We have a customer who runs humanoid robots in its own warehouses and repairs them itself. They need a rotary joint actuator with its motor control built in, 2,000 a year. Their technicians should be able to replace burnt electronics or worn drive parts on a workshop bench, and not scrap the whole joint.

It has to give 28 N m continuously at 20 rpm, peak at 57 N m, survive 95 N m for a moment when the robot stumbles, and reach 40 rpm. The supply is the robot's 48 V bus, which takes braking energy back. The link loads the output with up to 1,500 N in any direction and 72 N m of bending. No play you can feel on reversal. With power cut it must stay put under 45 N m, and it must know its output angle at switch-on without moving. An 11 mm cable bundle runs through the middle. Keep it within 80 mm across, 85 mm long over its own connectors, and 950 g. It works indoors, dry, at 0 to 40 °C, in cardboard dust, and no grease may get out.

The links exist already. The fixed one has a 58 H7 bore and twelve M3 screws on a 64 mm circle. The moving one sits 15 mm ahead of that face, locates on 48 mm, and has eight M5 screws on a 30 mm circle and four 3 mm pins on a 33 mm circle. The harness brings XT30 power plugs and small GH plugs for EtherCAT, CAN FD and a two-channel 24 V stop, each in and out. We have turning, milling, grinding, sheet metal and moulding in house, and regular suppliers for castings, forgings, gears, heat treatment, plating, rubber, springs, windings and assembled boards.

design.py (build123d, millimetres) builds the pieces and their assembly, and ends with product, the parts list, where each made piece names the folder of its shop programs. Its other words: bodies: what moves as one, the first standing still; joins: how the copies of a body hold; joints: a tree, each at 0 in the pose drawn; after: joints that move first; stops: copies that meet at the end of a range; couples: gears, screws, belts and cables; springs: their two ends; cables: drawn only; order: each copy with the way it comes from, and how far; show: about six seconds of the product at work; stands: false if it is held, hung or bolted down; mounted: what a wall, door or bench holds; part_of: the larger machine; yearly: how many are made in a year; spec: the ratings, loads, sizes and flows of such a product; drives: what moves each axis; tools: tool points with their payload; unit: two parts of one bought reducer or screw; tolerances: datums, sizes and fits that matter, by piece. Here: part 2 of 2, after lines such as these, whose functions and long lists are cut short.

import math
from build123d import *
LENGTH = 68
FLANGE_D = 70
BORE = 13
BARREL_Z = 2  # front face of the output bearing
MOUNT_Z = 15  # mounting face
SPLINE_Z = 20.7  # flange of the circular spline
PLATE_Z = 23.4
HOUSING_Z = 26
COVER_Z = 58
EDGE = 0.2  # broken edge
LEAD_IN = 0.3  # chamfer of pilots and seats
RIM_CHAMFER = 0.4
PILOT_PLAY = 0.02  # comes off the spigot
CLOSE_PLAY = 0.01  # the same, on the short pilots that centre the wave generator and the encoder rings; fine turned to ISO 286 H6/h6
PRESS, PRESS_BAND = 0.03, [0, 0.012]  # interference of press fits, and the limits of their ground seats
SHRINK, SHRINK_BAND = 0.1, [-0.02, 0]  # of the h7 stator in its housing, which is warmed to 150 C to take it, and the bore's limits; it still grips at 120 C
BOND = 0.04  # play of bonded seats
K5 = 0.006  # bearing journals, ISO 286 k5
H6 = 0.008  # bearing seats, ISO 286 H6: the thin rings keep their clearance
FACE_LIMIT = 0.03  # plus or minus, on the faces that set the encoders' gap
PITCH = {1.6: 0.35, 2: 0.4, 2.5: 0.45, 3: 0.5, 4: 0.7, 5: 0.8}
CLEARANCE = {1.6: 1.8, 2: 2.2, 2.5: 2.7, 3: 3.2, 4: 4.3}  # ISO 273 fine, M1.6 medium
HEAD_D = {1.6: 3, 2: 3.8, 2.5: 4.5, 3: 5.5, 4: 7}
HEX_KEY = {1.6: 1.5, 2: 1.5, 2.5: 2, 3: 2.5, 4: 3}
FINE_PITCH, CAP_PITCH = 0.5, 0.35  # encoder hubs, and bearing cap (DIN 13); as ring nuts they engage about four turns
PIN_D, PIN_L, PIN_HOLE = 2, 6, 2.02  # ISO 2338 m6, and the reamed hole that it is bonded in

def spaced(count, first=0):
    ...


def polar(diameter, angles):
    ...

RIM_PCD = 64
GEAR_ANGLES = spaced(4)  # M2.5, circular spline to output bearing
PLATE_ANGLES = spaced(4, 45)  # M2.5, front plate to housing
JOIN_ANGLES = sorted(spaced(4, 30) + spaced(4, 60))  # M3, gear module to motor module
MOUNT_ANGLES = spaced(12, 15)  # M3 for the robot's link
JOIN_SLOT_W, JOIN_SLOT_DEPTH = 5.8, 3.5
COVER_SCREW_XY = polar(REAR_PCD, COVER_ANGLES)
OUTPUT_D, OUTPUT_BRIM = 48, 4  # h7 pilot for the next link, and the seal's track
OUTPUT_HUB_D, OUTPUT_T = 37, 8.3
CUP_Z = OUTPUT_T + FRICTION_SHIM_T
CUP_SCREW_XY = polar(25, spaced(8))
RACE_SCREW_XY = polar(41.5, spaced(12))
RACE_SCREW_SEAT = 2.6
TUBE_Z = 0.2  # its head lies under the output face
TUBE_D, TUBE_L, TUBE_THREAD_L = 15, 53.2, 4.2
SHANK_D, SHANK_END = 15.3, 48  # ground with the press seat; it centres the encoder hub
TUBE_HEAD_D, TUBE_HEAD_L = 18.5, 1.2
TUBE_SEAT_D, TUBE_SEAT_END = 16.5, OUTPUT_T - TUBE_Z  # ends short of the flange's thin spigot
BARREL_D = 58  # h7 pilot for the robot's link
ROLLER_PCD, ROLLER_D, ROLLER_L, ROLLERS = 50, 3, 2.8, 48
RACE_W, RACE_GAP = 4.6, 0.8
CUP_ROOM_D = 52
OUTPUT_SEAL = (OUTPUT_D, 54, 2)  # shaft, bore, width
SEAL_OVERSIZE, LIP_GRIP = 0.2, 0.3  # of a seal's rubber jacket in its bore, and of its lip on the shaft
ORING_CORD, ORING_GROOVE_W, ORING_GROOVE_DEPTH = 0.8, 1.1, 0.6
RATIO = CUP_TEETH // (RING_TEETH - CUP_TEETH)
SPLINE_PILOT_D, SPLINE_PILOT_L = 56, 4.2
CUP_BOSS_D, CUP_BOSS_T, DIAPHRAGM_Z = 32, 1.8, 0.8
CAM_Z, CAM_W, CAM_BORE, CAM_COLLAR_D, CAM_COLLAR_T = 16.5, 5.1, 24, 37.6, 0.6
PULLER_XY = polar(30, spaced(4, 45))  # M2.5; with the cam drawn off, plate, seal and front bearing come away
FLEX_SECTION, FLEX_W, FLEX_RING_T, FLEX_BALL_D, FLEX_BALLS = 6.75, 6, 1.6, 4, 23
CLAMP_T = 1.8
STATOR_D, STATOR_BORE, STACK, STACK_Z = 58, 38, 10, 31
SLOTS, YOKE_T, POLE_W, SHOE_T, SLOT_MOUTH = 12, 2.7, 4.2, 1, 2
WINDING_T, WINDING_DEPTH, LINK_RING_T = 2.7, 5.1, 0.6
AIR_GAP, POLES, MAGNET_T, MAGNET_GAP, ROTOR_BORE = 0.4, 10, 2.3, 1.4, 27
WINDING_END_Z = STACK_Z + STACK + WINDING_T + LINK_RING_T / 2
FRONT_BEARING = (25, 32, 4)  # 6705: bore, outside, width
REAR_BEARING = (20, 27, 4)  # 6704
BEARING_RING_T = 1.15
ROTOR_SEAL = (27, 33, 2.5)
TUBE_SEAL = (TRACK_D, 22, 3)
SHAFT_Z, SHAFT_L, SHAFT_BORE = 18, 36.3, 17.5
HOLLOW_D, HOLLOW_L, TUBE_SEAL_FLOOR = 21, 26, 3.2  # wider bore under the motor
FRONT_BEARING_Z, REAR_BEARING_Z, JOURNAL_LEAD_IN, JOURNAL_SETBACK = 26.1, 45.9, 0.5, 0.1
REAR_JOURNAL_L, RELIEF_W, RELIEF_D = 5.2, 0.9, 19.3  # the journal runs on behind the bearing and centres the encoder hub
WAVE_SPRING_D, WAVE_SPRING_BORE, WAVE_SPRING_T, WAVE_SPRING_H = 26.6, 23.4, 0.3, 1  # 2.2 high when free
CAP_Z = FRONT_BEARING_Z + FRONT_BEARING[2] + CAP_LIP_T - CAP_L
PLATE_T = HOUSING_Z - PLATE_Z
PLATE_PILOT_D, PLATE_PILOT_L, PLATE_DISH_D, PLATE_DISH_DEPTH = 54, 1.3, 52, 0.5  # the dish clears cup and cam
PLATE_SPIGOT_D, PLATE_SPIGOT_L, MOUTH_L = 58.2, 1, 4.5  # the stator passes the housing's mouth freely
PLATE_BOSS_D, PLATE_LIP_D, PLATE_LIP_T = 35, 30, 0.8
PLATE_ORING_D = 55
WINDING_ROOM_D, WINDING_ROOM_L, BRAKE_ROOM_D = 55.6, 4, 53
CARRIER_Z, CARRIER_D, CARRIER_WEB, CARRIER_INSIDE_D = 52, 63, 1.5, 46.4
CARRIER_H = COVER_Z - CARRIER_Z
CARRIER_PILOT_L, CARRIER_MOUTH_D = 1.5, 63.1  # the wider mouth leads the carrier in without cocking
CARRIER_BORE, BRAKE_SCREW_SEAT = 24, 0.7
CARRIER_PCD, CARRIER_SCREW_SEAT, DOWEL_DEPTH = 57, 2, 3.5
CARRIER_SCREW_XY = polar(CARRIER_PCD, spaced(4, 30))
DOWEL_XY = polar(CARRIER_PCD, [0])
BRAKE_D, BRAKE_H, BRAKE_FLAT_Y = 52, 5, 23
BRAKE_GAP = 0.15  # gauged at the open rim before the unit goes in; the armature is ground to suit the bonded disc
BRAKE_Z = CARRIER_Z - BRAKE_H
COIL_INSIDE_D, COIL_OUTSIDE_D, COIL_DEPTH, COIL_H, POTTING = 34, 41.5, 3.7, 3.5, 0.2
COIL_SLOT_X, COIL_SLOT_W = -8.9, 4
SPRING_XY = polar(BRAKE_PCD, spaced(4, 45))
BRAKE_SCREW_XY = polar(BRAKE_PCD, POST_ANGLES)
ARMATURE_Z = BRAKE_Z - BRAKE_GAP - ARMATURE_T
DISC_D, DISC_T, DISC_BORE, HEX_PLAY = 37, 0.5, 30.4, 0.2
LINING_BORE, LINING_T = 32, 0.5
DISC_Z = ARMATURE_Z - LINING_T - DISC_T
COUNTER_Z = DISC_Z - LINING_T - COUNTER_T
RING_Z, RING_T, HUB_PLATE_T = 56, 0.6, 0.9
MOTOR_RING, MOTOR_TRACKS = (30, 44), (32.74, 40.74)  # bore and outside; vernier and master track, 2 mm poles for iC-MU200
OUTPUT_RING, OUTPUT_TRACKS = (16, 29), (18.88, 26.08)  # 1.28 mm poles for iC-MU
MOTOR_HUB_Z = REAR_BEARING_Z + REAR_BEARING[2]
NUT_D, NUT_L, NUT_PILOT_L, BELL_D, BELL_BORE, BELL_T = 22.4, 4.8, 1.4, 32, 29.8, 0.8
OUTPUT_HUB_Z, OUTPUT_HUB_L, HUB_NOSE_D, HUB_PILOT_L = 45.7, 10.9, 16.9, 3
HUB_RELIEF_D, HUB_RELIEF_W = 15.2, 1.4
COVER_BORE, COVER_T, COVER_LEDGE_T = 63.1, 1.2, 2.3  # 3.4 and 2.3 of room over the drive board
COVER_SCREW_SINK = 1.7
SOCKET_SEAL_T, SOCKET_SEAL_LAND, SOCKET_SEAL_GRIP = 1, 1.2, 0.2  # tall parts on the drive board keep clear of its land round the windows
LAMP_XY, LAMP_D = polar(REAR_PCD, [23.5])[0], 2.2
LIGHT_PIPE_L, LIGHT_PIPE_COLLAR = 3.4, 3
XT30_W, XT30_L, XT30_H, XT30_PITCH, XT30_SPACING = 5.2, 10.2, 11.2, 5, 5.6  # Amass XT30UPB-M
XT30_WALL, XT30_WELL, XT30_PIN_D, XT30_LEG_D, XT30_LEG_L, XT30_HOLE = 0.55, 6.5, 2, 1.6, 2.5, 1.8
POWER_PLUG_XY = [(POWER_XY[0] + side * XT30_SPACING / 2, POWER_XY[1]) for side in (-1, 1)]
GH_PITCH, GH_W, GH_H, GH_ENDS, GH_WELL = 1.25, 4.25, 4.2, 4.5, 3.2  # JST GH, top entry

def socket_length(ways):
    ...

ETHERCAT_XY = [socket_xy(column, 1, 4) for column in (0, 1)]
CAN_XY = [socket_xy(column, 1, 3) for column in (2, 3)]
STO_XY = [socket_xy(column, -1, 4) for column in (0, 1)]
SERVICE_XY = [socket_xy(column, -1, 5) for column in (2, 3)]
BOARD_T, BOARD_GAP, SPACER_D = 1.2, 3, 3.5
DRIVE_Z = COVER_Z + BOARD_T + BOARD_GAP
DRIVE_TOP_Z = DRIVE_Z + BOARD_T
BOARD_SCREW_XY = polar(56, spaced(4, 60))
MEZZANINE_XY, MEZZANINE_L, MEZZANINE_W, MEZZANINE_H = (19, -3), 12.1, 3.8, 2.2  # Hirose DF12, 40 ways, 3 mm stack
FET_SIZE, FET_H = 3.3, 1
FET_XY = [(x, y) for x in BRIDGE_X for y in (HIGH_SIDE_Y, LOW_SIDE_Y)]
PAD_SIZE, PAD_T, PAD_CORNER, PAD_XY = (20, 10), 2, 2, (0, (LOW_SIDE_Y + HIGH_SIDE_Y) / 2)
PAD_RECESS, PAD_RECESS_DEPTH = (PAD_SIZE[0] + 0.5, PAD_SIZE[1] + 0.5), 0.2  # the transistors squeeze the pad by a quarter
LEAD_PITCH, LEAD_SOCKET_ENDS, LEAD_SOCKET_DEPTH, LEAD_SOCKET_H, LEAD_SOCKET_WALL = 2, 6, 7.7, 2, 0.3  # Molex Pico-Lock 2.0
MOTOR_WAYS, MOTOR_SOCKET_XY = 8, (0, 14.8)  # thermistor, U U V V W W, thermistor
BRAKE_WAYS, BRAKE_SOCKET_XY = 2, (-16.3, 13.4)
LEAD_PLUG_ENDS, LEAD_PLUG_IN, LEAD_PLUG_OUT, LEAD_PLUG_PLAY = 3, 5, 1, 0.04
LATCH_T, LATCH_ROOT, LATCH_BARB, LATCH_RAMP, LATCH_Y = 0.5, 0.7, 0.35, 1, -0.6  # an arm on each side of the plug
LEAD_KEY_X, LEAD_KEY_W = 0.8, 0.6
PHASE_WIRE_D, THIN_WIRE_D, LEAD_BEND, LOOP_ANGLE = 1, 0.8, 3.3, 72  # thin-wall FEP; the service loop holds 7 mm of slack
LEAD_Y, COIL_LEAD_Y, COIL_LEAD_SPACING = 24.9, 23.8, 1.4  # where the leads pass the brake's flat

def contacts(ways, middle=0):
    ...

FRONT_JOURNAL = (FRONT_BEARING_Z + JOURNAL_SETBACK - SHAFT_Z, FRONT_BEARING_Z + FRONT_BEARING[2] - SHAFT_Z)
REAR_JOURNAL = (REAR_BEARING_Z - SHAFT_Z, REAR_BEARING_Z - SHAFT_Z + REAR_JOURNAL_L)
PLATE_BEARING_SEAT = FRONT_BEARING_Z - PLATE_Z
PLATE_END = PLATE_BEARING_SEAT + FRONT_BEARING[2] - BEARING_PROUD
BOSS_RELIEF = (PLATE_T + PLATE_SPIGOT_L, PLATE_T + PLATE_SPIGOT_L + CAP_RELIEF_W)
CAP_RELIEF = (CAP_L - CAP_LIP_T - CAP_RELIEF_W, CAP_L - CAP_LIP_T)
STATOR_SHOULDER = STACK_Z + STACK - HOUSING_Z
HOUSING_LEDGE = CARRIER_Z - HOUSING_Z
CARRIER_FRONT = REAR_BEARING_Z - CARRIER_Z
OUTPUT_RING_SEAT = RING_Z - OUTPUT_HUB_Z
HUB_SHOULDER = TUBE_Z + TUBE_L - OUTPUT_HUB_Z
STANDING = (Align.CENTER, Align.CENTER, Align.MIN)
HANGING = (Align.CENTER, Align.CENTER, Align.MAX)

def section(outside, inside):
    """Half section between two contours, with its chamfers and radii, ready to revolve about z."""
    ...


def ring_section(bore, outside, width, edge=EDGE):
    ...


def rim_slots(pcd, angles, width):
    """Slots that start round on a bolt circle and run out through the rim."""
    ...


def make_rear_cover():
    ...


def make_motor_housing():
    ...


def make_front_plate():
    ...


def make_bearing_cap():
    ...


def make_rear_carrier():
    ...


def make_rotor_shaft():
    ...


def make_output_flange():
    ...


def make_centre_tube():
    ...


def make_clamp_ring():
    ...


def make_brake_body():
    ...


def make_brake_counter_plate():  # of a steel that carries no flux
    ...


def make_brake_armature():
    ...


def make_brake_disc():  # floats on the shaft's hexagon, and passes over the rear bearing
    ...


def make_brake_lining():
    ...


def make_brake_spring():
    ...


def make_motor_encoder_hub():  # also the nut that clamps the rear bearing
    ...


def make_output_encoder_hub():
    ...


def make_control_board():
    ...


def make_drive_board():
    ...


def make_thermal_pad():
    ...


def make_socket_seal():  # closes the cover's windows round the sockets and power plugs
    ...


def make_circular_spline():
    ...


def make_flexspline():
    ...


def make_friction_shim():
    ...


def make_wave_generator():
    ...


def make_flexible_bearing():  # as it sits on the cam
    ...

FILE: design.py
def make_output_bearing_outer_ring():
    """Its origin lies in the output face, like that of the inner ring and the rollers."""
    vee, middle, land_d = ROLLER_D / math.sqrt(2), OUTPUT_BRIM + RACE_W / 2, ROLLER_PCD + RACE_GAP
    seal_floor, pilot_floor = BARREL_Z + OUTPUT_SEAL[2], SPLINE_Z - SPLINE_PILOT_L - 0.2
    groove_d, groove_floor = SPLINE_PILOT_D + 2 * ORING_GROOVE_W, SPLINE_Z - ORING_GROOVE_DEPTH
    outside = [(BARREL_D, BARREL_Z, RIM_CHAMFER), (BARREL_D, MOUNT_Z), (FLANGE_D, MOUNT_Z, EDGE), (FLANGE_D, SPLINE_Z, LEAD_IN)]
    inside = [(OUTPUT_SEAL[1], BARREL_Z, EDGE), (OUTPUT_SEAL[1], seal_floor), (land_d, seal_floor), (land_d, middle - vee + RACE_GAP / 2),
              (ROLLER_PCD + 2 * vee, middle), (land_d, middle + vee - RACE_GAP / 2), (land_d, OUTPUT_BRIM + RACE_W), (CUP_ROOM_D, OUTPUT_BRIM + RACE_W),
              (CUP_ROOM_D, pilot_floor), (SPLINE_PILOT_D, pilot_floor), (SPLINE_PILOT_D, groove_floor), (groove_d, groove_floor), (groove_d, SPLINE_Z)]
    with BuildPart() as ring:
        revolve(section(outside, inside), Axis.Z)
        with BuildSketch(Plane.XY.offset(MOUNT_Z)):
            add(rim_slots(RIM_PCD, JOIN_ANGLES, JOIN_SLOT_W))
        extrude(amount=JOIN_SLOT_DEPTH, mode=Mode.SUBTRACT)
        for angles, d in ((JOIN_ANGLES, CLEARANCE[3]), (GEAR_ANGLES, 2.5), (MOUNT_ANGLES, 3)):
            with Locations(polar(RIM_PCD, angles)):
                Hole(d / 2)
    return ring.part


def make_output_bearing_inner_ring():
    vee, middle, land_d, end = ROLLER_D / math.sqrt(2), OUTPUT_BRIM + RACE_W / 2, ROLLER_PCD - RACE_GAP, OUTPUT_BRIM + RACE_W
    outside = [(land_d, OUTPUT_BRIM, EDGE), (land_d, middle - vee + RACE_GAP / 2), (ROLLER_PCD - 2 * vee, middle), (land_d, middle + vee - RACE_GAP / 2), (land_d, end, EDGE)]
    with BuildPart() as ring:
        revolve(section(outside, [(OUTPUT_HUB_D, OUTPUT_BRIM, LEAD_IN), (OUTPUT_HUB_D, end, LEAD_IN)]), Axis.Z)
        with Locations(RACE_SCREW_XY):
            Hole(2.5 / 2)
    return ring.part


def make_output_bearing_rollers():
    with BuildPart() as rollers:
        for first, lean in ((0, 45), (360 / ROLLERS, -45)):
            with Locations((0, 0, OUTPUT_BRIM + RACE_W / 2)), PolarLocations(ROLLER_PCD / 2, ROLLERS // 2, first):
                Cylinder(ROLLER_D / 2 - 0.01, ROLLER_L, rotation=(0, lean, 0))
    return rollers.part


def make_motor_stator():
    with BuildPart() as stack:
        revolve(section([(STATOR_D, 0, LEAD_IN), (STATOR_D, STACK, LEAD_IN)], [(STATOR_BORE, 0), (STATOR_BORE, STACK)]), Axis.Z)
        with BuildSketch():  # the slots between the teeth, and their mouths
            Circle(STATOR_D / 2 - YOKE_T)
            Circle(STATOR_BORE / 2 + SHOE_T, mode=Mode.SUBTRACT)
            with PolarLocations(STATOR_D / 4, SLOTS):
                Rectangle(STATOR_D / 2, POLE_W, mode=Mode.SUBTRACT)
            with PolarLocations(STATOR_BORE / 2, SLOTS, 180 / SLOTS):
                Rectangle(3 * SHOE_T, SLOT_MOUTH)
        extrude(amount=STACK, mode=Mode.SUBTRACT)
    return stack.part


def make_motor_winding():
    inner_r = STATOR_BORE / 2 + SHOE_T + 0.3
    with BuildPart() as winding:
        for angle in spaced(SLOTS):  # one coil on each tooth
            with BuildSketch(Plane.YZ.rotated((0, 0, angle)).offset(inner_r)):
                with Locations((0, STACK / 2)):
                    RectangleRounded(POLE_W + 2 * WINDING_T, STACK + 2 * WINDING_T, WINDING_T)
                    Rectangle(POLE_W, STACK, mode=Mode.SUBTRACT)
            extrude(amount=WINDING_DEPTH)
        with BuildSketch(Plane.XY.offset(WINDING_END_Z - STACK_Z)):  # the ring that links the coils and takes the leads
            Circle(BRAKE_ROOM_D / 2)
            Circle(inner_r + 1, mode=Mode.SUBTRACT)
        extrude(amount=-LINK_RING_T)
    return winding.part


def make_motor_rotor():
    outside_d = STATOR_BORE - 2 * AIR_GAP
    with BuildPart() as rotor:
        revolve(section([(outside_d, 0, EDGE), (outside_d, STACK, EDGE)], [(ROTOR_BORE, 0, LEAD_IN), (ROTOR_BORE, STACK, LEAD_IN)]), Axis.Z)
        with PolarLocations(outside_d / 2, POLES):  # between the magnets
            Box(2 * MAGNET_T, MAGNET_GAP, STACK, align=STANDING, mode=Mode.SUBTRACT)
    return rotor.part


def make_bearing_inner_ring(bore, outside, width):
    with BuildPart() as ring:
        revolve(ring_section(bore, bore + 2 * BEARING_RING_T, width), Axis.Z)
    return ring.part


def make_bearing_outer_ring(bore, outside, width):
    """With its shields, which stand a little back from the faces."""
    ring_d, shield_d = outside - 2 * BEARING_RING_T, bore + 2 * BEARING_RING_T + 0.05
    with BuildPart() as ring:
        revolve(section([(outside, 0, EDGE), (outside, width, EDGE)],
                        [(ring_d, 0), (ring_d, 0.3), (shield_d, 0.3), (shield_d, width - 0.3), (ring_d, width - 0.3), (ring_d, width)]), Axis.Z)
    return ring.part


def make_lip_seal(shaft, bore, width):
    """Its back lies on z = 0 and its open side faces the grease."""
    room = bore - shaft
    outside = [(bore + SEAL_OVERSIZE, 0, RIM_CHAMFER), (bore + SEAL_OVERSIZE, width, LEAD_IN)]
    inside = [(shaft + 0.2 * room, 0), (shaft - LIP_GRIP, 0.65 * width), (shaft + 0.15 * room, 0.85 * width), (shaft + 0.3 * room, 0.8 * width),
              (shaft + 0.35 * room, 0.35 * width), (shaft + 0.72 * room, 0.35 * width), (shaft + 0.72 * room, width)]
    with BuildPart() as seal:
        revolve(section(outside, inside), Axis.Z)
    return seal.part


def make_o_ring(bore):
    with BuildPart() as ring:
        Torus((bore + ORING_CORD) / 2, ORING_CORD / 2)
    return ring.part


def make_wave_spring():
    rise = (WAVE_SPRING_H - WAVE_SPRING_T) / 2
    angles = spaced(36)
    rims = [Edge.make_spline([(x, y, rise + rise * math.cos(math.radians(3 * a))) for a, (x, y) in zip(angles, polar(d, angles))], periodic=True)
            for d in (WAVE_SPRING_BORE, WAVE_SPRING_D)]
    with BuildPart() as spring:
        extrude(Face.make_surface_from_curves(*rims), WAVE_SPRING_T, dir=(0, 0, 1))
    return spring.part


def make_brake_coil():
    with BuildPart() as coil:
        revolve(ring_section(COIL_INSIDE_D + 2 * POTTING, COIL_OUTSIDE_D - 2 * POTTING, COIL_H, RIM_CHAMFER), Axis.Z)
    return coil.part


def make_encoder_ring(bore, outside):
    with BuildPart() as ring:
        revolve(section([(outside, 0), (outside, RING_T)], [(bore, 0, EDGE), (bore, RING_T)]), Axis.Z)
    return ring.part


def make_power_plug():
    with BuildPart() as plug:
        with BuildSketch() as shell:  # the rounded end is the minus pole
            Rectangle(XT30_W, XT30_L)
            fillet(shell.vertices().group_by(Axis.Y)[0], 2.2)
            fillet(shell.vertices().group_by(Axis.Y)[-1], 0.7)
        extrude(amount=XT30_H)
        with BuildSketch(Plane.XY.offset(XT30_H)) as well:
            Rectangle(XT30_W - 2 * XT30_WALL, XT30_L - 2 * XT30_WALL)
            chamfer(well.vertices().group_by(Axis.Y)[0], 1.2)
            fillet(well.vertices().group_by(Axis.Y)[-1], 0.4)
        extrude(amount=-XT30_WELL, mode=Mode.SUBTRACT)
        with GridLocations(0, XT30_PITCH, 1, 2):
            Hole(XT30_PIN_D / 2)
    return plug.part


def make_power_plug_pins():
    tip = XT30_H - 0.8
    with BuildPart() as pins:
        with GridLocations(0, XT30_PITCH, 1, 2):
            Cylinder(XT30_PIN_D / 2, tip, align=STANDING)
            Cylinder(XT30_LEG_D / 2, XT30_LEG_L, align=HANGING)
        fillet(pins.edges().group_by(Axis.Z)[-1], 0.7)
        with Locations((0, 0, tip)), GridLocations(0, XT30_PITCH, 1, 2):  # the split that makes them spring
            Box(XT30_PIN_D + 1, 0.3, 4, align=HANGING, mode=Mode.SUBTRACT)
    return pins.part


def make_signal_socket(ways, latch=True):
    length = socket_length(ways)
    with BuildPart() as socket:
        with BuildSketch():
            Rectangle(GH_W, length)
            if latch:
                with Locations((-GH_W / 2, 0)), GridLocations(0, length, 1, 2):
                    Rectangle(GH_W, 1, mode=Mode.SUBTRACT)
        extrude(amount=GH_H)
        with BuildSketch(Plane.XY.offset(GH_H)):
            with Locations((-0.85, 0)):  # well for the plug, with a key slot at each end
                Rectangle(1.6, length - 1.8)
            with Locations((0, 0)), GridLocations(0, length - 2.2, 1, 2):
                Rectangle(0.9, 0.4)
            with Locations((1.35, 0)), GridLocations(0, length - 1.6 if latch else length - 2.4, 1, 2):  # slits of the solder tabs
                Rectangle(0.35, 0.7)
            if latch:
                with Locations((1.1, 0)):
                    Rectangle(1.4, length - 3.5)
        extrude(amount=-GH_WELL, mode=Mode.SUBTRACT)
        with Locations((-0.85, 0, GH_H - GH_WELL)), GridLocations(0, GH_PITCH, 1, ways):  # contact blades
            Box(0.8, 0.25, GH_WELL - 0.5 if latch else GH_WELL / 2, align=STANDING)
    return socket.part


def make_light_pipe():
    with BuildPart() as pipe:
        Cylinder((LAMP_D - BOND) / 2, LIGHT_PIPE_L, align=HANGING)
        with Locations((0, 0, -COVER_LEDGE_T)):
            Cylinder(LIGHT_PIPE_COLLAR / 2, LIGHT_PIPE_L - COVER_LEDGE_T, align=HANGING)
        chamfer(pipe.edges().sort_by(Axis.Z)[-1], 0.1)
    return pipe.part


def make_power_transistor():
    with BuildPart() as transistor:
        Box(FET_SIZE, FET_SIZE, FET_H, align=STANDING)
    return transistor.part


def make_mezzanine_socket():
    with BuildPart() as socket:
        Box(MEZZANINE_W, MEZZANINE_L, MEZZANINE_H, align=STANDING)
        with Locations((0, 0, BOARD_GAP - MEZZANINE_H)):
            Box(MEZZANINE_W / 2, MEZZANINE_L - 1.4, MEZZANINE_H, align=STANDING, mode=Mode.SUBTRACT)
    return socket.part


def make_mezzanine_header():
    with BuildPart() as header:
        Box(MEZZANINE_W, MEZZANINE_L, BOARD_GAP - MEZZANINE_H, align=HANGING)
        Box(MEZZANINE_W / 2 - 0.04, MEZZANINE_L - 1.44, MEZZANINE_H, align=HANGING)
        chamfer(header.edges().group_by(Axis.Z)[0], LEAD_IN)
    return header.part


def make_lead_socket(ways):
    span, room = (ways - 1) * LEAD_PITCH, LEAD_SOCKET_H - 2 * LEAD_SOCKET_WALL + LEAD_PLUG_PLAY
    with BuildPart() as socket:
        Box(span + LEAD_SOCKET_ENDS, LEAD_SOCKET_DEPTH, LEAD_SOCKET_H, align=HANGING)
        with Locations((0, LEAD_SOCKET_DEPTH / 2, -LEAD_SOCKET_H / 2)):
            Box(span + LEAD_PLUG_ENDS + LEAD_PLUG_PLAY, 2 * LEAD_PLUG_IN, room, mode=Mode.SUBTRACT)
            with Locations((0, LATCH_Y - LATCH_RAMP / 2, 0)):  # windows for the barbs
                Box(span + LEAD_SOCKET_ENDS, LATCH_RAMP + LEAD_PLUG_PLAY, room, mode=Mode.SUBTRACT)
            with Locations((LEAD_KEY_X, -LEAD_PLUG_IN / 2, room / 2)):  # key
                Box(LEAD_KEY_W, LEAD_PLUG_IN, LEAD_KEY_W, align=HANGING)
    return socket.part


def make_lead_plug(ways):  # its origin lies in the socket's mouth
    side, half = ((ways - 1) * LEAD_PITCH + LEAD_PLUG_ENDS) / 2, LEAD_SOCKET_H / 2 - LEAD_SOCKET_WALL
    with BuildPart() as plug:
        with BuildSketch():
            Polygon((0, -LEAD_PLUG_IN), (side, -LEAD_PLUG_IN), (side, LATCH_Y - LATCH_RAMP), (side + LATCH_BARB, LATCH_Y), (side, LATCH_Y), (side, LEAD_PLUG_OUT),
                    (side - LATCH_T, LEAD_PLUG_OUT), (side - LATCH_T, LATCH_ROOT - LEAD_PLUG_IN), (side - 2 * LATCH_T, LATCH_ROOT - LEAD_PLUG_IN),
                    (side - 2 * LATCH_T, LEAD_PLUG_OUT), (0, LEAD_PLUG_OUT), align=None)
            mirror(about=Plane.YZ)
        extrude(amount=half, both=True)
        with Locations((LEAD_KEY_X, 0, half)):  # keyway
            Box(LEAD_KEY_W + LEAD_PLUG_PLAY, 2 * LEAD_PLUG_IN, LEAD_KEY_W + LEAD_PLUG_PLAY, align=HANGING, mode=Mode.SUBTRACT)
    return plug.part


def make_board_spacer():
    with BuildPart() as spacer:
        revolve(ring_section(CLEARANCE[1.6], SPACER_D, BOARD_GAP, 0.1), Axis.Z)
    return spacer.part


def make_dowel_pin():
    with BuildPart() as pin:
        Cylinder(PIN_D / 2, PIN_L, align=STANDING)
        chamfer(pin.edges().filter_by(GeomType.CIRCLE), EDGE)
    return pin.part


def make_cap_screw(m, length):
    with BuildPart() as screw:
        Cylinder(HEAD_D[m] / 2, m, align=STANDING)
        Cylinder(m / 2, length, align=HANGING)
        ends = screw.edges().filter_by(GeomType.CIRCLE).sort_by(Axis.Z)
        chamfer([ends[0], ends[-1]], 0.1 * m)
        with BuildSketch(Plane.XY.offset(m)):
            RegularPolygon(HEX_KEY[m] / 2, 6, major_radius=False)
        extrude(amount=-0.55 * m, mode=Mode.SUBTRACT)
    return screw.part


# ================================================================ assembly: it lies on its side, the rear face toward -y
AXIS_HEIGHT = FLANGE_D / 2
REAR, FRONT, UP, DOWN = [0, -1, 0], [0, 1, 0], [0, 0, 1], [0, 0, -1]


def point(z, xy=(0, 0)):
    return [xy[0], LENGTH - z, AXIS_HEIGHT + xy[1]]


def at(z, xy=(0, 0)):
    return Location(point(z, xy), (90, 0, 0))


def reversed_at(z, xy=(0, 0)):
    return at(z, xy) * Rot(180, 0, 0)


MOTOR_PLUG_XY, BRAKE_PLUG_XY = [(x, y + LEAD_SOCKET_DEPTH / 2) for x, y in (MOTOR_SOCKET_XY, BRAKE_SOCKET_XY)]
LEAD_PLUG_Z = DRIVE_Z - LEAD_SOCKET_H / 2
COIL_Z = BRAKE_Z + COIL_DEPTH - COIL_H

if __name__ == "__main__":
    m1_6x8, m1_6x10, m2x6, m2x8 = make_cap_screw(1.6, 8), make_cap_screw(1.6, 10), make_cap_screw(2, 6), make_cap_screw(2, 8)
    m2_5x5, m2_5x6, m3x12, m4x8 = make_cap_screw(2.5, 5), make_cap_screw(2.5, 6), make_cap_screw(3, 12), make_cap_screw(4, 8)
    lining, spring, spacer, transistor = make_brake_lining(), make_brake_spring(), make_board_spacer(), make_power_transistor()
    plug, plug_pins = make_power_plug(), make_power_plug_pins()
    socket_3, socket_4, socket_5 = make_signal_socket(3), make_signal_socket(4), make_signal_socket(5, latch=False)
    assembly = Compound(children=[
        at(HOUSING_Z) * make_motor_housing(),  # Motor housing-1
        at(STACK_Z) * make_motor_stator(),  # Motor stator-1
        at(STACK_Z) * make_motor_winding(),  # Motor winding-1
        at(PLATE_Z) * make_front_plate(),  # Front plate-1
        *[reversed_at(PLATE_Z, xy) * m2_5x6 for xy in polar(RIM_PCD, PLATE_ANGLES)],  # Plate screw
        at(PLATE_Z + ORING_GROOVE_DEPTH / 2) * make_o_ring(PLATE_ORING_D),  # Plate O-ring-1
        reversed_at(FRONT_BEARING_Z - PLATE_LIP_T) * make_lip_seal(*ROTOR_SEAL),  # Rotor seal-1
        at(SHAFT_Z) * make_rotor_shaft(),  # Rotor shaft-1
        at(STACK_Z) * make_motor_rotor(),  # Motor rotor-1
        at(FRONT_BEARING_Z) * make_bearing_inner_ring(*FRONT_BEARING),  # Front bearing inner ring-1
        at(FRONT_BEARING_Z) * make_bearing_outer_ring(*FRONT_BEARING),  # Front bearing outer ring-1
        at(CAP_Z) * make_bearing_cap(),  # Bearing cap-1
        at(REAR_BEARING_Z) * make_bearing_inner_ring(*REAR_BEARING),  # Rear bearing inner ring-1
        at(REAR_BEARING_Z) * make_bearing_outer_ring(*REAR_BEARING),  # Rear bearing outer ring-1
        at(REAR_BEARING_Z + REAR_BEARING[2]) * make_wave_spring(),  # Wave spring-1
        reversed_at(SHAFT_Z + TUBE_SEAL_FLOOR) * make_lip_seal(*TUBE_SEAL),  # Tube seal-1
        at(CAM_Z) * make_wave_generator(),  # Wave generator-1
        at(CAM_Z + CAM_W - FLEX_W) * make_flexible_bearing(),  # Flexible bearing-1
        at(OUTPUT_T) * make_friction_shim(),  # Friction shim-1
        at(CUP_Z) * make_flexspline(),  # Flexspline-1
        at(CUP_Z + CUP_BOSS_T) * make_clamp_ring(),  # Clamp ring-1
        *[at(CUP_Z + CUP_BOSS_T + CLAMP_T, xy) * m4x8 for xy in CUP_SCREW_XY],  # Flexspline screw
        at(SPLINE_Z) * make_circular_spline(),  # Circular spline-1
        *[at(PLATE_Z, xy) * m2_5x6 for xy in polar(RIM_PCD, GEAR_ANGLES)],  # Gear screw
        at(SPLINE_Z - ORING_GROOVE_DEPTH / 2) * make_o_ring(SPLINE_PILOT_D),  # Gear O-ring-1
        at(0) * make_output_bearing_outer_ring(),  # Output bearing outer ring-1
        at(0) * make_output_bearing_inner_ring(),  # Output bearing inner ring-1
        at(0) * make_output_bearing_rollers(),  # Output bearing rollers-1
        at(BARREL_Z) * make_lip_seal(*OUTPUT_SEAL),  # Output seal-1
        at(0) * make_output_flange(),  # Output flange-1
        *[reversed_at(RACE_SCREW_SEAT, xy) * m2_5x5 for xy in RACE_SCREW_XY],  # Flange screw
        at(TUBE_Z) * make_centre_tube(),  # Centre tube-1
        *[reversed_at(MOUNT_Z + JOIN_SLOT_DEPTH, xy) * m3x12 for xy in polar(RIM_PCD, JOIN_ANGLES)],  # Joining screw
        at(CARRIER_Z) * make_rear_carrier(),  # Rear carrier-1
        at(CARRIER_Z - DOWEL_DEPTH, DOWEL_XY[0]) * make_dowel_pin(),  # Carrier dowel-1
        *[at(CARRIER_Z + CARRIER_SCREW_SEAT, xy) * m2x6 for xy in CARRIER_SCREW_XY],  # Carrier screw
        at(BRAKE_Z) * make_brake_body(),  # Brake body-1
        at(COIL_Z) * make_brake_coil(),  # Brake coil-1
        *[at(CARRIER_Z + BRAKE_SCREW_SEAT, xy) * m2x8 for xy in BRAKE_SCREW_XY],  # Brake screw
        *[at(BRAKE_Z - BRAKE_GAP, xy) * spring for xy in SPRING_XY],  # Brake spring
        at(ARMATURE_Z) * make_brake_armature(),  # Brake armature-1
        at(DISC_Z) * make_brake_disc(),  # Brake disc-1
        *[at(z) * lining for z in (DISC_Z + DISC_T, DISC_Z - LINING_T)],  # Brake lining
        at(COUNTER_Z) * make_brake_counter_plate(),  # Brake counter plate-1
        at(MOTOR_HUB_Z) * make_motor_encoder_hub(),  # Motor encoder hub-1
        at(RING_Z) * make_encoder_ring(*MOTOR_RING),  # Motor encoder ring-1
        at(OUTPUT_HUB_Z) * make_output_encoder_hub(),  # Output encoder hub-1
        at(RING_Z) * make_encoder_ring(*OUTPUT_RING),  # Output encoder ring-1
        at(COVER_Z) * make_control_board(),  # Control board-1
        at(COVER_Z + BOARD_T, MEZZANINE_XY) * make_mezzanine_socket(),  # Mezzanine socket-1
        *[at(COVER_Z + BOARD_T, xy) * spacer for xy in BOARD_SCREW_XY],  # Board spacer
        at(DRIVE_Z) * make_drive_board(),  # Drive board-1
        at(DRIVE_Z, MEZZANINE_XY) * make_mezzanine_header(),  # Mezzanine header-1
        at(DRIVE_Z, MOTOR_SOCKET_XY) * make_lead_socket(MOTOR_WAYS),  # Lead socket-1
        at(LEAD_PLUG_Z, MOTOR_PLUG_XY) * make_lead_plug(MOTOR_WAYS),  # Lead plug-1
        at(DRIVE_Z, BRAKE_SOCKET_XY) * make_lead_socket(BRAKE_WAYS),  # Brake socket-1
        at(LEAD_PLUG_Z, BRAKE_PLUG_XY) * make_lead_plug(BRAKE_WAYS),  # Brake plug-1
        *[at(DRIVE_TOP_Z, xy) * transistor for xy in FET_XY],  # Power transistor
        *[at(DRIVE_TOP_Z, xy) * plug for xy in POWER_PLUG_XY],  # Power plug
        *[at(DRIVE_TOP_Z, xy) * plug_pins for xy in POWER_PLUG_XY],  # Power plug pins
        *[at(DRIVE_TOP_Z, xy) * socket_4 for xy in ETHERCAT_XY],  # EtherCAT socket
        *[at(DRIVE_TOP_Z, xy) * socket_3 for xy in CAN_XY],  # CAN socket
        *[at(DRIVE_TOP_Z, xy) * socket_4 for xy in STO_XY],  # STO socket
        *[at(DRIVE_TOP_Z, xy) * socket_5 for xy in SERVICE_XY],  # Service socket
        *[at(DRIVE_TOP_Z, xy) * m1_6x8 for xy in BOARD_SCREW_XY],  # Board screw
        at(LENGTH - COVER_LEDGE_T + PAD_RECESS_DEPTH - PAD_T, PAD_XY) * make_thermal_pad(),  # Thermal pad-1
        at(LENGTH - COVER_T - SOCKET_SEAL_T) * make_socket_seal(),  # Socket seal-1
        at(COVER_Z) * make_rear_cover(),  # Rear cover-1
        at(LENGTH, LAMP_XY) * make_light_pipe(),  # Light pipe-1
        *[at(LENGTH - COVER_SCREW_SINK, xy) * m1_6x10 for xy in COVER_SCREW_XY],  # Cover screw
    ])


# ================================================================ product
def copies(name, count):
    return [f"{name}-{k + 1}" for k in range(count)]


def put(names, way=None, travel=40):
    step = {"put": [names] if isinstance(names, str) else names}
    return step | {"from": way, "travel": travel} if way else step


def threads(m, points, start, end, male=False, pitch=None):
    return [{"male": male, "d": m, "pitch": pitch or PITCH[m], "from": [x, y, start], "to": [x, y, end]} for x, y in points]


def made(folder, material, finish, **more):
    return {"folder": folder, "material": material, "finish": finish, **more}


def bought(name, material, finish, grams, **more):
    return {"bought": name, "material": material, "finish": finish, "grams": grams, **more}


def cap_screw(size):
    return {"bought": f"ISO4762 {size}", "finish": "blackened steel"}


def on(d, z):
    """A point of a turned piece, clear of its holes and slots."""
    return [*polar(d, [GAUGE_ANGLE])[0], z]


def fit(d, z, size, **more):
    return {"at": on(d, z), "size": size, **more}


def gauged(seat, pilot, end, *fits):
    """A piece that lies on its seat and is centred by its pilot; its length from seat to end goes into the encoders' gap."""
    return {"datums": [on(*seat), on(*pilot)], "features": [*fits, *({"at": on(*face), "place": FACE_LIMIT} for face in (seat, end))]}


def service_loop(x, y):
    """Bows out into the carrier's notch; it ends one bend under the level of the plugs."""
    sin, cos = math.sin(math.radians(LOOP_ANGLE)), math.cos(math.radians(LOOP_ANGLE))
    rise, out, top = LEAD_BEND * sin, LEAD_BEND * (1 - cos), LEAD_PLUG_Z - LEAD_BEND
    return [(top - 2 * rise, (x, y), REAR), (top - rise, (x, y + out), [0, -cos, sin]), (top, (x, y + 2 * out), REAR)]


def lead(d, colour, way):
    return {"d": d, "finish": f"{colour} plastic", "through": [["frame", point(z, xy), heading] for z, xy, heading in way]}


def motor_lead(x, d, colour):
    """From the winding, over the brake's flat, round the loop and down into the plug."""
    loop = service_loop(x, LEAD_Y)
    y = loop[-1][1][1]
    return lead(d, colour, [(WINDING_END_Z, (x, LEAD_Y), REAR), *loop, (LEAD_PLUG_Z, (x, y - LEAD_BEND), DOWN), (LEAD_PLUG_Z, (x, MOTOR_PLUG_XY[1] + LEAD_PLUG_OUT), DOWN)])


def coil_lead(x, contact):
    """Out of the brake's slot, round the loop, and at 45 degrees across to the plug."""
    loop = service_loop(x, COIL_LEAD_Y)
    z, y, slant = loop[0][0] - LEAD_BEND, loop[-1][1][1], math.sqrt(0.5)
    across, turn = [-slant, 0, -slant], contact + LEAD_BEND * (1 - slant)
    return lead(THIN_WIRE_D, "blue", [
        (z, (x, math.sqrt((COIL_OUTSIDE_D / 2 - POTTING) ** 2 - x ** 2)), UP), (z, (x, COIL_LEAD_Y - LEAD_BEND), UP), *loop,
        (LEAD_PLUG_Z, (x - LEAD_BEND * slant, y - LEAD_BEND * slant), across), (LEAD_PLUG_Z, (turn, y - x + turn), across),
        (LEAD_PLUG_Z, (contact, y - x + turn - LEAD_BEND * slant), DOWN), (LEAD_PLUG_Z, (contact, BRAKE_PLUG_XY[1] + LEAD_PLUG_OUT), DOWN)])


ANODISED = "#3b3b3d anodised"
GEAR_SET = "strain wave reducer, short cup component set 20, 100 to 1, 28 N m"
OUTPUT_BEARING = "flanged crossed roller bearing for size 20 short cup gears, 37 x 70 x 18.7, static 11 kN, 91 N m"
MOTOR = "frameless torque motor 58 x 10, bore 27, 48 V 180 W, 0.49 N m, 1.48 N m peak, with thermistor, stator to h7"
BEARING_6705, BEARING_6704 = "ball bearing 6705-ZZ C3, 25 x 32 x 4", "ball bearing 6704-ZZ C3, 20 x 27 x 4"
POWER_PLUG = "board plug Amass XT30UPB-M, 2 poles, 15 A"
FRONT_RINGS = ["Front bearing inner ring-1", "Front bearing outer ring-1"]
REAR_RINGS = ["Rear bearing inner ring-1", "Rear bearing outer ring-1"]
SOCKETS = [name for kind in ("EtherCAT", "CAN", "STO", "Service") for name in copies(f"{kind} socket", 2)]
TRANSISTORS = copies("Power transistor", len(FET_XY))
ON_AXIS = [(0, 0)]
GAUGE_ANGLE, COAXIAL = 255, 0.02
LOCKED_SCREWS = [  # name, places, the piece that has their threads
    ("Flexspline screw", CUP_SCREW_XY, "Output flange-1"), ("Flange screw", RACE_SCREW_XY, "Output bearing inner ring-1"),
    ("Gear screw", GEAR_ANGLES, "Output bearing outer ring-1"), ("Joining screw", JOIN_ANGLES, "Motor housing-1"),
    ("Plate screw", PLATE_ANGLES, "Motor housing-1"), ("Carrier screw", CARRIER_SCREW_XY, "Motor housing-1"),
    ("Brake screw", BRAKE_SCREW_XY, "Brake counter plate-1"), ("Board screw", BOARD_SCREW_XY, "Rear carrier-1"), ("Cover screw", COVER_SCREW_XY, "Rear carrier-1")]

product = {
    "name": "Humanoid robot joint actuator, size 20, 100 to 1",
    "yearly": 2000,
    "pieces": {
        "Rear cover": made("rear_cover", "aluminium 6061-T6", ANODISED),
        "Motor housing": made("motor_housing", "aluminium 6061-T6", ANODISED),
        "Front plate": made("front_plate", "aluminium 7075-T6", ANODISED, threads=threads(PLATE_BOSS_D, ON_AXIS, PLATE_END, BOSS_RELIEF[1], True, CAP_PITCH)),
        "Bearing cap": made("bearing_cap", "stainless steel 303", "bright steel", threads=threads(PLATE_BOSS_D, ON_AXIS, 0, CAP_RELIEF[0], False, CAP_PITCH)),
        "Rear carrier": made("rear_carrier", "aluminium 6061-T6", "anodised aluminium"),
        "Rotor shaft": made("rotor_shaft", "alloy steel 42CrMo4", "bright steel",
                            threads=threads(REAR_BEARING[0], ON_AXIS, SHAFT_L, REAR_JOURNAL[1] + RELIEF_W, True, FINE_PITCH)),
        "Output flange": made("output_flange", "alloy steel 42CrMo4", "blackened steel"),

        "Centre tube": made("centre_tube", "alloy steel 42CrMo4", "blackened steel",
                            threads=threads(TUBE_D, ON_AXIS, TUBE_L, TUBE_L - TUBE_THREAD_L, True, FINE_PITCH)),
        "Clamp ring": made("clamp_ring", "steel C45", "blackened steel"),
        "Brake body": made("brake_body", "mild steel S235", "zinc steel"),
        "Brake counter plate": made("brake_counter_plate", "stainless steel 303", "bright steel"),
        "Brake armature": made("brake_armature", "mild steel S235", "grey steel"),
        "Brake disc": made("brake_disc", "stainless spring steel 301", "bright steel"),
        "Brake lining": made("brake_lining", "phenolic laminate", "#4a3826 plastic"),
        "Brake spring": made("brake_spring", "spring steel", "bright steel"),
        "Motor encoder hub": made("motor_encoder_hub", "free-cutting steel 11SMnPb30", "blackened steel",
                                  threads=threads(REAR_BEARING[0], ON_AXIS, NUT_PILOT_L, NUT_L, False, FINE_PITCH)),
        "Output encoder hub": made("output_encoder_hub", "free-cutting steel 11SMnPb30", "blackened steel",
                                   threads=threads(TUBE_D, ON_AXIS, HUB_PILOT_L, HUB_SHOULDER - HUB_RELIEF_W, False, FINE_PITCH)),
        "Control board": made("control_board", "FR4", "green"),
        "Drive board": made("drive_board", "FR4", "green"),
        "Thermal pad": made("thermal_pad", "silicone", "#7fa6c4 rubber"),
        "Socket seal": made("socket_seal", "silicone", "black rubber"),
        "Circular spline": bought(GEAR_SET, "alloy steel", "dark grey steel", 45),
        "Flexspline": bought(GEAR_SET, "alloy steel", "bright steel", 15),
        "Wave generator": bought(GEAR_SET, "hardened alloy steel", "bright steel", 27, threads=threads(2.5, PULLER_XY, 0, CAM_W + CAM_COLLAR_T)),
        "Flexible bearing": bought(GEAR_SET, "bearing steel", "bright steel", 27),
        "Friction shim": bought("diamond-coated friction shim for size 20 flexsplines, 18.2 x 32 x 0.1", "spring steel", "grey steel", 0.35),
        "Output bearing outer ring": bought(OUTPUT_BEARING, "bearing steel", "blackened steel", 102,
                                            threads=threads(2.5, polar(RIM_PCD, GEAR_ANGLES), SPLINE_Z, MOUNT_Z) + threads(3, polar(RIM_PCD, MOUNT_ANGLES), MOUNT_Z, SPLINE_Z)),
        "Output bearing inner ring": bought(OUTPUT_BEARING, "bearing steel", "bright steel", 24, threads=threads(2.5, RACE_SCREW_XY, OUTPUT_BRIM, OUTPUT_BRIM + RACE_W)),
        "Output bearing rollers": bought(OUTPUT_BEARING, "bearing steel", "bright steel", 7.4),
        "Motor stator": bought(MOTOR, "laminated silicon steel", "steel", 65),
        "Motor winding": bought(MOTOR, "copper, impregnated", "copper", 42),
        "Motor rotor": bought(MOTOR, "steel ring with neodymium magnets", "nickel", 37),
        "Front bearing inner ring": bought(BEARING_6705, "bearing steel", "bright steel", 3),
        "Front bearing outer ring": bought(BEARING_6705, "bearing steel", "bright steel", 4),
        "Rear bearing inner ring": bought(BEARING_6704, "bearing steel", "bright steel", 2.4),
        "Rear bearing outer ring": bought(BEARING_6704, "bearing steel", "bright steel", 3.5),
        "Wave spring": bought("wave spring washer for bearing 6704, 26.6 x 23.4 x 0.3, 25 N", "spring steel", "bright steel", 0.3, flexible=True),
        "Output seal": bought("slim rotary shaft seal 48 x 54 x 2, NBR", "rubber NBR", "black rubber", 1.2),
        "Rotor seal": bought("slim rotary shaft seal 27 x 33 x 2.5, FKM", "rubber FKM", "brown rubber", 1),
        "Tube seal": bought("slim rotary shaft seal G 16 x 22 x 3, FKM", "rubber FKM", "brown rubber", 0.8),
        "Plate O-ring": {"bought": f"ORING {PLATE_ORING_D}x{ORING_CORD}"},
        "Gear O-ring": {"bought": f"ORING {SPLINE_PILOT_D}x{ORING_CORD}"},
        "Brake coil": bought("self-bonded solenoid coil 34.4 x 41.1 x 3.5, 250 turns, 18 ohm, 1 A to pull in, 0.3 A 1.6 W to hold", "copper", "copper", 8),
        "Motor encoder ring": bought("magnetic encoder ring for iC-MU200, 30 x 44 x 0.6, tracks of 32 and 31 pole pairs", "bonded ferrite", "#3a3430 plastic", 1.8),
        "Output encoder ring": bought("magnetic encoder ring for iC-MU, 16 x 29 x 0.6, tracks of 32 and 31 pole pairs", "bonded ferrite", "#3a3430 plastic", 1),
        "Power plug": bought(POWER_PLUG, "PA66", "#eda83f plastic", 0.4),
        "Power plug pins": bought(POWER_PLUG, "brass", "gold", 0.6),
        "EtherCAT socket": bought("board socket JST GH BM04B-GHS-TBT, 4 ways", "PA9T", "#bdbaa6 plastic", 0.2),
        "CAN socket": bought("board socket JST GH BM03B-GHS-TBT, 3 ways", "PA9T", "#bdbaa6 plastic", 0.15),
        "STO socket": bought("board socket JST GH BM04B-GHS-TBT, 4 ways", "PA9T", "#bdbaa6 plastic", 0.2),
        "Service socket": bought("board socket 1.25 mm, top entry, 5 ways, on the JST GH land pattern", "PA9T", "#c6c3bb plastic", 0.25),
        "Mezzanine socket": bought("board-to-board socket Hirose DF12C(3.0)-40DS", "PA9T", "beige plastic", 0.15),
        "Mezzanine header": bought("board-to-board header Hirose DF12E(3.0)-40DP", "PA9T", "beige plastic", 0.15),
        "Lead socket": bought("board socket Molex Pico-Lock 2.0, 8 ways, 5 A a contact", "PA9T", "black plastic", 0.4),
        "Lead plug": bought("cable plug Molex Pico-Lock 2.0, 8 ways, keyed, latching", "PA66", "white plastic", 0.3),
        "Brake socket": bought("board socket Molex Pico-Lock 2.0, 2 ways, 5 A a contact", "PA9T", "black plastic", 0.15),
        "Brake plug": bought("cable plug Molex Pico-Lock 2.0, 2 ways, keyed, latching", "PA66", "white plastic", 0.1),
        "Power transistor": bought("MOSFET CSD19537Q3, 100 V, 12 milliohm", "epoxy", "black plastic", 0.03),
        "Light pipe": bought("flanged light pipe 2.2 x 3.4, frosted", "PC", "#9c9c98 plastic", 0.02),
        "Board spacer": bought("round spacer M1.6 x 3, outside 3.5, for reflow soldering", "brass", "tin", 0.18),
        "Carrier dowel": {"bought": f"ISO2338 {PIN_D}x{PIN_L}"},
        "Cover screw": cap_screw("M1.6x10"),
        "Board screw": cap_screw("M1.6x8"),
        "Carrier screw": cap_screw("M2x6"),
        "Brake screw": cap_screw("M2x8"),
        "Plate screw": cap_screw("M2.5x6"),
        "Gear screw": cap_screw("M2.5x6"),
        "Flange screw": cap_screw("M2.5x5"),
        "Joining screw": cap_screw("M3x12"),
        "Flexspline screw": cap_screw("M4x8"),
    },
    "bodies": {
        "frame": ["Motor housing-1"],
        "output": ["Output flange-1", "Output bearing inner ring-1", "Output bearing rollers-1", "Centre tube-1", "Friction shim-1", "Flexspline-1", "Clamp ring-1",
                   "Output encoder hub-1", "Output encoder ring-1", *copies("Flexspline screw", 8), *copies("Flange screw", 12)],
        "rotor": ["Rotor shaft-1", "Motor rotor-1", "Wave generator-1", "Flexible bearing-1", "Tube seal-1", "Front bearing inner ring-1", "Rear bearing inner ring-1",
                  "Brake disc-1", *copies("Brake lining", 2), "Motor encoder hub-1", "Motor encoder ring-1"],
        "armature": ["Brake armature-1"],
    },
    "joins": [
        ["Motor stator-1", "Motor housing-1", "press"],
        ["Motor rotor-1", "Rotor shaft-1", "glue"],
        ["Wave generator-1", "Rotor shaft-1", "press"],
        ["Flexible bearing-1", "Wave generator-1", "press"],
        ["Front bearing inner ring-1", "Rotor shaft-1", "press"],
        ["Rear bearing inner ring-1", "Rotor shaft-1", "press"],
        *[[name, "Brake disc-1", "glue"] for name in copies("Brake lining", 2)],
        ["Brake coil-1", "Brake body-1", "glue"],
        ["Carrier dowel-1", "Motor housing-1", "glue"],
        ["Centre tube-1", "Output flange-1", "press"],
        ["Output seal-1", "Output bearing outer ring-1", "press"],
        ["Rotor seal-1", "Front plate-1", "press"],
        ["Tube seal-1", "Rotor shaft-1", "press"],
        *[[screw, nut, "glue"] for name, places, nut in LOCKED_SCREWS for screw in copies(name, len(places))],
        ["Bearing cap-1", "Front plate-1", "glue"],
        ["Motor encoder hub-1", "Rotor shaft-1", "glue"],
        ["Output encoder hub-1", "Centre tube-1", "glue"],
        ["Output flange-1", "Output bearing inner ring-1", "glue"],  # flange sealant between the screwed faces keeps the grease in
        ["Motor encoder ring-1", "Motor encoder hub-1", "glue"],
        ["Output encoder ring-1", "Output encoder hub-1", "glue"],
        *[[name, "Control board-1", "solder"] for name in ["Mezzanine socket-1", *copies("Board spacer", 4)]],
        *[[name, "Drive board-1", "solder"] for name in ["Mezzanine header-1", "Lead socket-1", "Brake socket-1", *copies("Power plug pins", 2), *SOCKETS, *TRANSISTORS]],
        *[[shell, pins, "press"] for shell, pins in zip(copies("Power plug", 2), copies("Power plug pins", 2))],  # barbed pins, as sold
        ["Lead plug-1", "Lead socket-1", "snap"],
        ["Brake plug-1", "Brake socket-1", "snap"],
        ["Thermal pad-1", "Rear cover-1", "glue"],  # by its adhesive side
        ["Socket seal-1", "Rear cover-1", "glue"],
        ["Light pipe-1", "Rear cover-1", "glue"],
    ],
    "joints": [
        {"name": "output", "type": "hinge", "on": "frame", "moves": "output", "at": point(OUTPUT_BRIM + RACE_W / 2), "axis": FRONT, "after": {"brake": BRAKE_GAP}},
        {"name": "rotor", "type": "hinge", "on": "frame", "moves": "rotor", "at": point(STACK_Z + STACK / 2), "axis": FRONT},
        {"name": "brake", "type": "slide", "on": "frame", "moves": "armature", "at": point(ARMATURE_Z), "axis": REAR, "range": [0, BRAKE_GAP]},
    ],
    "stops": [
        {"joint": "brake", "at": 0, "between": ["Brake armature-1", "Brake lining-1"]},
        {"joint": "brake", "at": BRAKE_GAP, "between": ["Brake armature-1", "Brake body-1"]},
    ],
    "couples": [{"follows": "rotor", "drive": "output", "ratio": -RATIO, "between": ["Flexible bearing-1", "Flexspline-1"], "unit": True}],
    "springs": [{"copy": name, "from": ["frame", point(BRAKE_Z + BRAKE_H, xy)], "to": ["armature", point(BRAKE_Z - BRAKE_GAP, xy)]}
                for name, xy in zip(copies("Brake spring", 4), SPRING_XY)],
    "drives": [{"joint": "output", "by": ["Motor stator-1", "Motor rotor-1"], "rated": 28, "peak": 57, "speed": 240, "brake": True}],
    "tools": [{"on": "Output flange-1", "at": point(0), "payload_kg": 150}],
    # Rails:   48 V (24 to 48) from the robot through either XT30, passed on by the other; through a 10 A fuse, 8 A peak, and a soft-start switch to the link.
    #          Safe 48 V, 1 A, switched from the link by the second stop channel; it feeds the gate driver and the brake.
    #          5 V, 0.5 A, from the drive board's step-down converter, for the encoder chips; each board makes its own 3.3 V from it.
    # Motor:   three half bridges of 100 V transistors at 40 kHz with four-terminal 2 milliohm shunts, 4 A rated and 12 A at the crest (8.5 A rms);
    #          two AWG 22 leads and two 5 A contacts a phase. The gate driver trips at 0.4 V across a transistor.
    #          The controller's run line gates the phase enables: disabled, tripped or in reset, the bridge is open and doesn't short the turning motor.
    # Link:    sixteen ceramic capacitors of 4.7 microfarad, 37 in all at 48 V, hold the ripple to 1 V; an electrolytic small enough for the cover would not bear it.
    #          They charge at 0.5 A, so a live plug makes no surge. The robot's bus takes braking energy.
    # Brake:   a current regulator chip gives 1 A for 0.1 s to pull in and 0.3 A to hold, whatever the controller does; a 0.75 A fuse; two AWG 28 leads.
    # Sensors: the winding's thermistor on two AWG 28 leads to the controller's ADC; three vernier chips on the control board face the encoder rings.
    # Stop:    two safe torque off channels at 24 V, each through its own optocoupler. One holds the gate driver's enable; the other its phase enables and the safe rail.
    #          Either drops the brake in hardware. The controller reads them through 100k and can't hold them on.
    "cables": [
        *[motor_lead(x, THIN_WIRE_D, "white") for x in contacts(MOTOR_WAYS)[::MOTOR_WAYS - 1]],
        *[motor_lead(x, PHASE_WIRE_D, colour) for x, colour in zip(contacts(MOTOR_WAYS)[1:], ("red", "red", "yellow", "yellow", "black", "black"))],
        *[coil_lead(COIL_SLOT_X + side * COIL_LEAD_SPACING / 2, contact) for side, contact in zip((-1, 1), contacts(BRAKE_WAYS, BRAKE_SOCKET_XY[0]))],
    ],
    "order": [
        put("Motor housing-1"),
        put(["Motor stator-1", "Motor winding-1"], FRONT),
        put("Carrier dowel-1", REAR, 15),
        {"group": "plate", "steps": [put("Front plate-1"), put("Rotor seal-1", FRONT, 10), put(FRONT_RINGS, REAR, 15), put("Bearing cap-1", REAR, 15)]},
        {"group": "rotor", "steps": [
            put("Rotor shaft-1"), put("Tube seal-1", FRONT, 10), put("Motor rotor-1", FRONT), put(REAR_RINGS, REAR, 15),
            put("@plate", FRONT), put(["Wave generator-1", "Flexible bearing-1"], FRONT, 15)]},
        put("@rotor", FRONT),  # it slides down a mandrel through its bore, on the fixture that holds the housing, so the magnets can't touch the teeth
        put(copies("Plate screw", 4), FRONT, 15),
        {"group": "disc", "steps": [put("Brake disc-1"), put("Brake lining-1", REAR, 10), put("Brake lining-2", FRONT, 10)]},
        {"group": "brake", "steps": [
            put("Rear carrier-1"), put("Brake body-1", FRONT, 15), put("Brake coil-1", FRONT, 10), put(copies("Brake spring", 4), FRONT, 15),
            put("Brake armature-1", FRONT, 10), put("@disc", FRONT, 10), put("Brake counter plate-1", FRONT, 10),
            put(copies("Brake screw", 3), REAR, 20), put("Wave spring-1", FRONT, 15)]},  # a plug gauge centres the disc while the screws close the unit
        put("@brake", REAR, 20),  # the unit lies face up, and the motor is lowered on it and turned until the hexagon drops in; the leads lie in the notch
        put(copies("Carrier screw", 4), REAR, 15),
        {"group": "flange", "steps": [put("Output flange-1"), put("Centre tube-1", FRONT, 60)]},
        {"group": "gear", "steps": [
            put(["Output bearing outer ring-1", "Output bearing inner ring-1", "Output bearing rollers-1"]), put("Output seal-1", FRONT, 10),
            put("@flange", FRONT, 60), put(copies("Flange screw", 12), FRONT, 15), put("Friction shim-1", REAR, 50), put("Flexspline-1", REAR, 50),
            put("Clamp ring-1", REAR, 50), put(copies("Flexspline screw", 8), REAR, 55),
            put("Gear O-ring-1", REAR), put("Circular spline-1", REAR), put(copies("Gear screw", 4), REAR)]},
        put("Plate O-ring-1", FRONT, 15),
        put("@gear", FRONT, 45),
        put(copies("Joining screw", 8), FRONT, 35),
        {"group": "motor encoder", "steps": [put("Motor encoder hub-1"), put("Motor encoder ring-1", REAR, 10)]},
        put("@motor encoder", REAR, 15),
        {"group": "output encoder", "steps": [put("Output encoder hub-1"), put("Output encoder ring-1", REAR, 10)]},
        put("@output encoder", REAR, 20),
        {"group": "control", "steps": [put("Control board-1"), put(["Mezzanine socket-1", *copies("Board spacer", 4)], REAR, 10)]},
        put("@control", REAR, 10),
        {"group": "drive", "steps": [
            put("Drive board-1"), put(["Mezzanine header-1", "Lead socket-1", "Brake socket-1"], FRONT, 10), put(TRANSISTORS + SOCKETS, REAR, 10),
            put(["Power plug-1", "Power plug pins-1"], REAR, 15), put(["Power plug-2", "Power plug pins-2"], REAR, 15),
            put(["Lead plug-1", "Brake plug-1"], UP, 8)]},  # the board stands on its edge over the notch, with its sockets in the open
        put("@drive", REAR, 10),  # as it is folded down, the leads bow into the notch
        put(copies("Board screw", 4), REAR, 25),
        {"group": "cover", "steps": [put("Rear cover-1"), put("Light pipe-1", FRONT, 15), put("Thermal pad-1", FRONT, 15), put("Socket seal-1", FRONT, 15)]},
        put("@cover", REAR, 20),
        put(copies("Cover screw", 4), REAR, 25),
    ],
    "show": [
        {"move": {"brake": BRAKE_GAP}, "light": True, "seconds": 0.4},
        {"move": {"output": 200}, "seconds": 2},
        {"move": {"output": -90}, "seconds": 2.4},
        {"move": {"output": 0}, "seconds": 1},
        {"move": {"brake": 0}, "seconds": 0.4},
    ],
    "tolerances": {
        "Motor housing": gauged(
            (RIM_PCD, 0), (PLATE_SPIGOT_D, MOUTH_L / 2), (CARRIER_PCD, HOUSING_LEDGE),
            fit(PLATE_SPIGOT_D, MOUTH_L / 2, "H6"), fit(STATOR_D - SHRINK, STATOR_SHOULDER - STACK / 2, SHRINK_BAND),
            fit(CARRIER_D, HOUSING_LEDGE + CARRIER_PILOT_L / 2, "H6", position=COAXIAL)),
        "Front plate": gauged(
            (RIM_PCD, 0), (PLATE_PILOT_D - CLOSE_PLAY, -PLATE_PILOT_L / 2), (RIM_PCD, PLATE_T),
            fit(PLATE_PILOT_D - CLOSE_PLAY, -PLATE_PILOT_L / 2, "h6"), fit(PLATE_SPIGOT_D - CLOSE_PLAY, PLATE_T + PLATE_SPIGOT_L / 2, "h6", position=COAXIAL),
            fit(FRONT_BEARING[1] + H6, PLATE_BEARING_SEAT + FRONT_BEARING[2] / 2, "JS6", position=COAXIAL)),
        "Rear carrier": gauged(
            (CARRIER_PCD, 0), (CARRIER_D - CLOSE_PLAY, CARRIER_PILOT_L / 2), (CARRIER_PCD, CARRIER_H),
            fit(CARRIER_D - CLOSE_PLAY, CARRIER_PILOT_L / 2, "h6"), fit(REAR_BEARING[1] + H6, CARRIER_FRONT + REAR_BEARING[2] / 2, "JS6", position=COAXIAL)),
        "Rotor shaft": {"features": [
            fit(CAM_BORE + PRESS, FRONT_JOURNAL[0] / 2, PRESS_BAND),
            fit(FRONT_BEARING[0] + K5, sum(FRONT_JOURNAL) / 2, "js5"), fit(REAR_BEARING[0] + K5, sum(REAR_JOURNAL) / 2, "js5")]},
        "Output flange": gauged(
            ((OUTPUT_D + OUTPUT_HUB_D) / 2, OUTPUT_BRIM), (OUTPUT_HUB_D - PILOT_PLAY, (OUTPUT_BRIM + OUTPUT_T) / 2), ((TUBE_HEAD_D + TUBE_SEAT_D) / 2, TUBE_Z + TUBE_HEAD_L)),
        "Centre tube": gauged(
            ((TUBE_HEAD_D + TUBE_SEAT_D) / 2, TUBE_HEAD_L), (TUBE_SEAT_D + PRESS, TUBE_SEAT_END / 2), ((TUBE_D + BORE) / 2, TUBE_L),
            fit(TUBE_SEAT_D + PRESS, TUBE_SEAT_END / 2, PRESS_BAND)),
        "Output encoder hub": gauged(((TUBE_D + BORE) / 2, HUB_SHOULDER), (SHANK_D + CLOSE_PLAY, HUB_PILOT_L / 2), (sum(OUTPUT_RING) / 2, OUTPUT_RING_SEAT)),
    },
    "stands": False,
    "mounted": ["Output bearing outer ring-1"],
    "part_of": "humanoid robot",
    "spec": {
        "size": [FLANGE_D, DRIVE_TOP_Z + XT30_H, FLANGE_D],  # the plugs stand proud of the 68 mm body
        "grams": 832,
        "volts": 48,
        "watts": 180,
        "mates": [["Output bearing outer ring-1", "PCD 64"], ["Output flange-1", "PCD 30"]],
        "loads": [
            {"on": "Output flange-1", "newtons": 1500, "way": DOWN, "at": point(OUTPUT_BRIM + RACE_W / 2 - 48)},  # 72 N m of bending
            {"on": "Output flange-1", "newtons": 1500, "way": FRONT, "at": point(0)},
            {"joint": "output", "newton_metres": 95},  # the momentary limit
        ],
    },
}
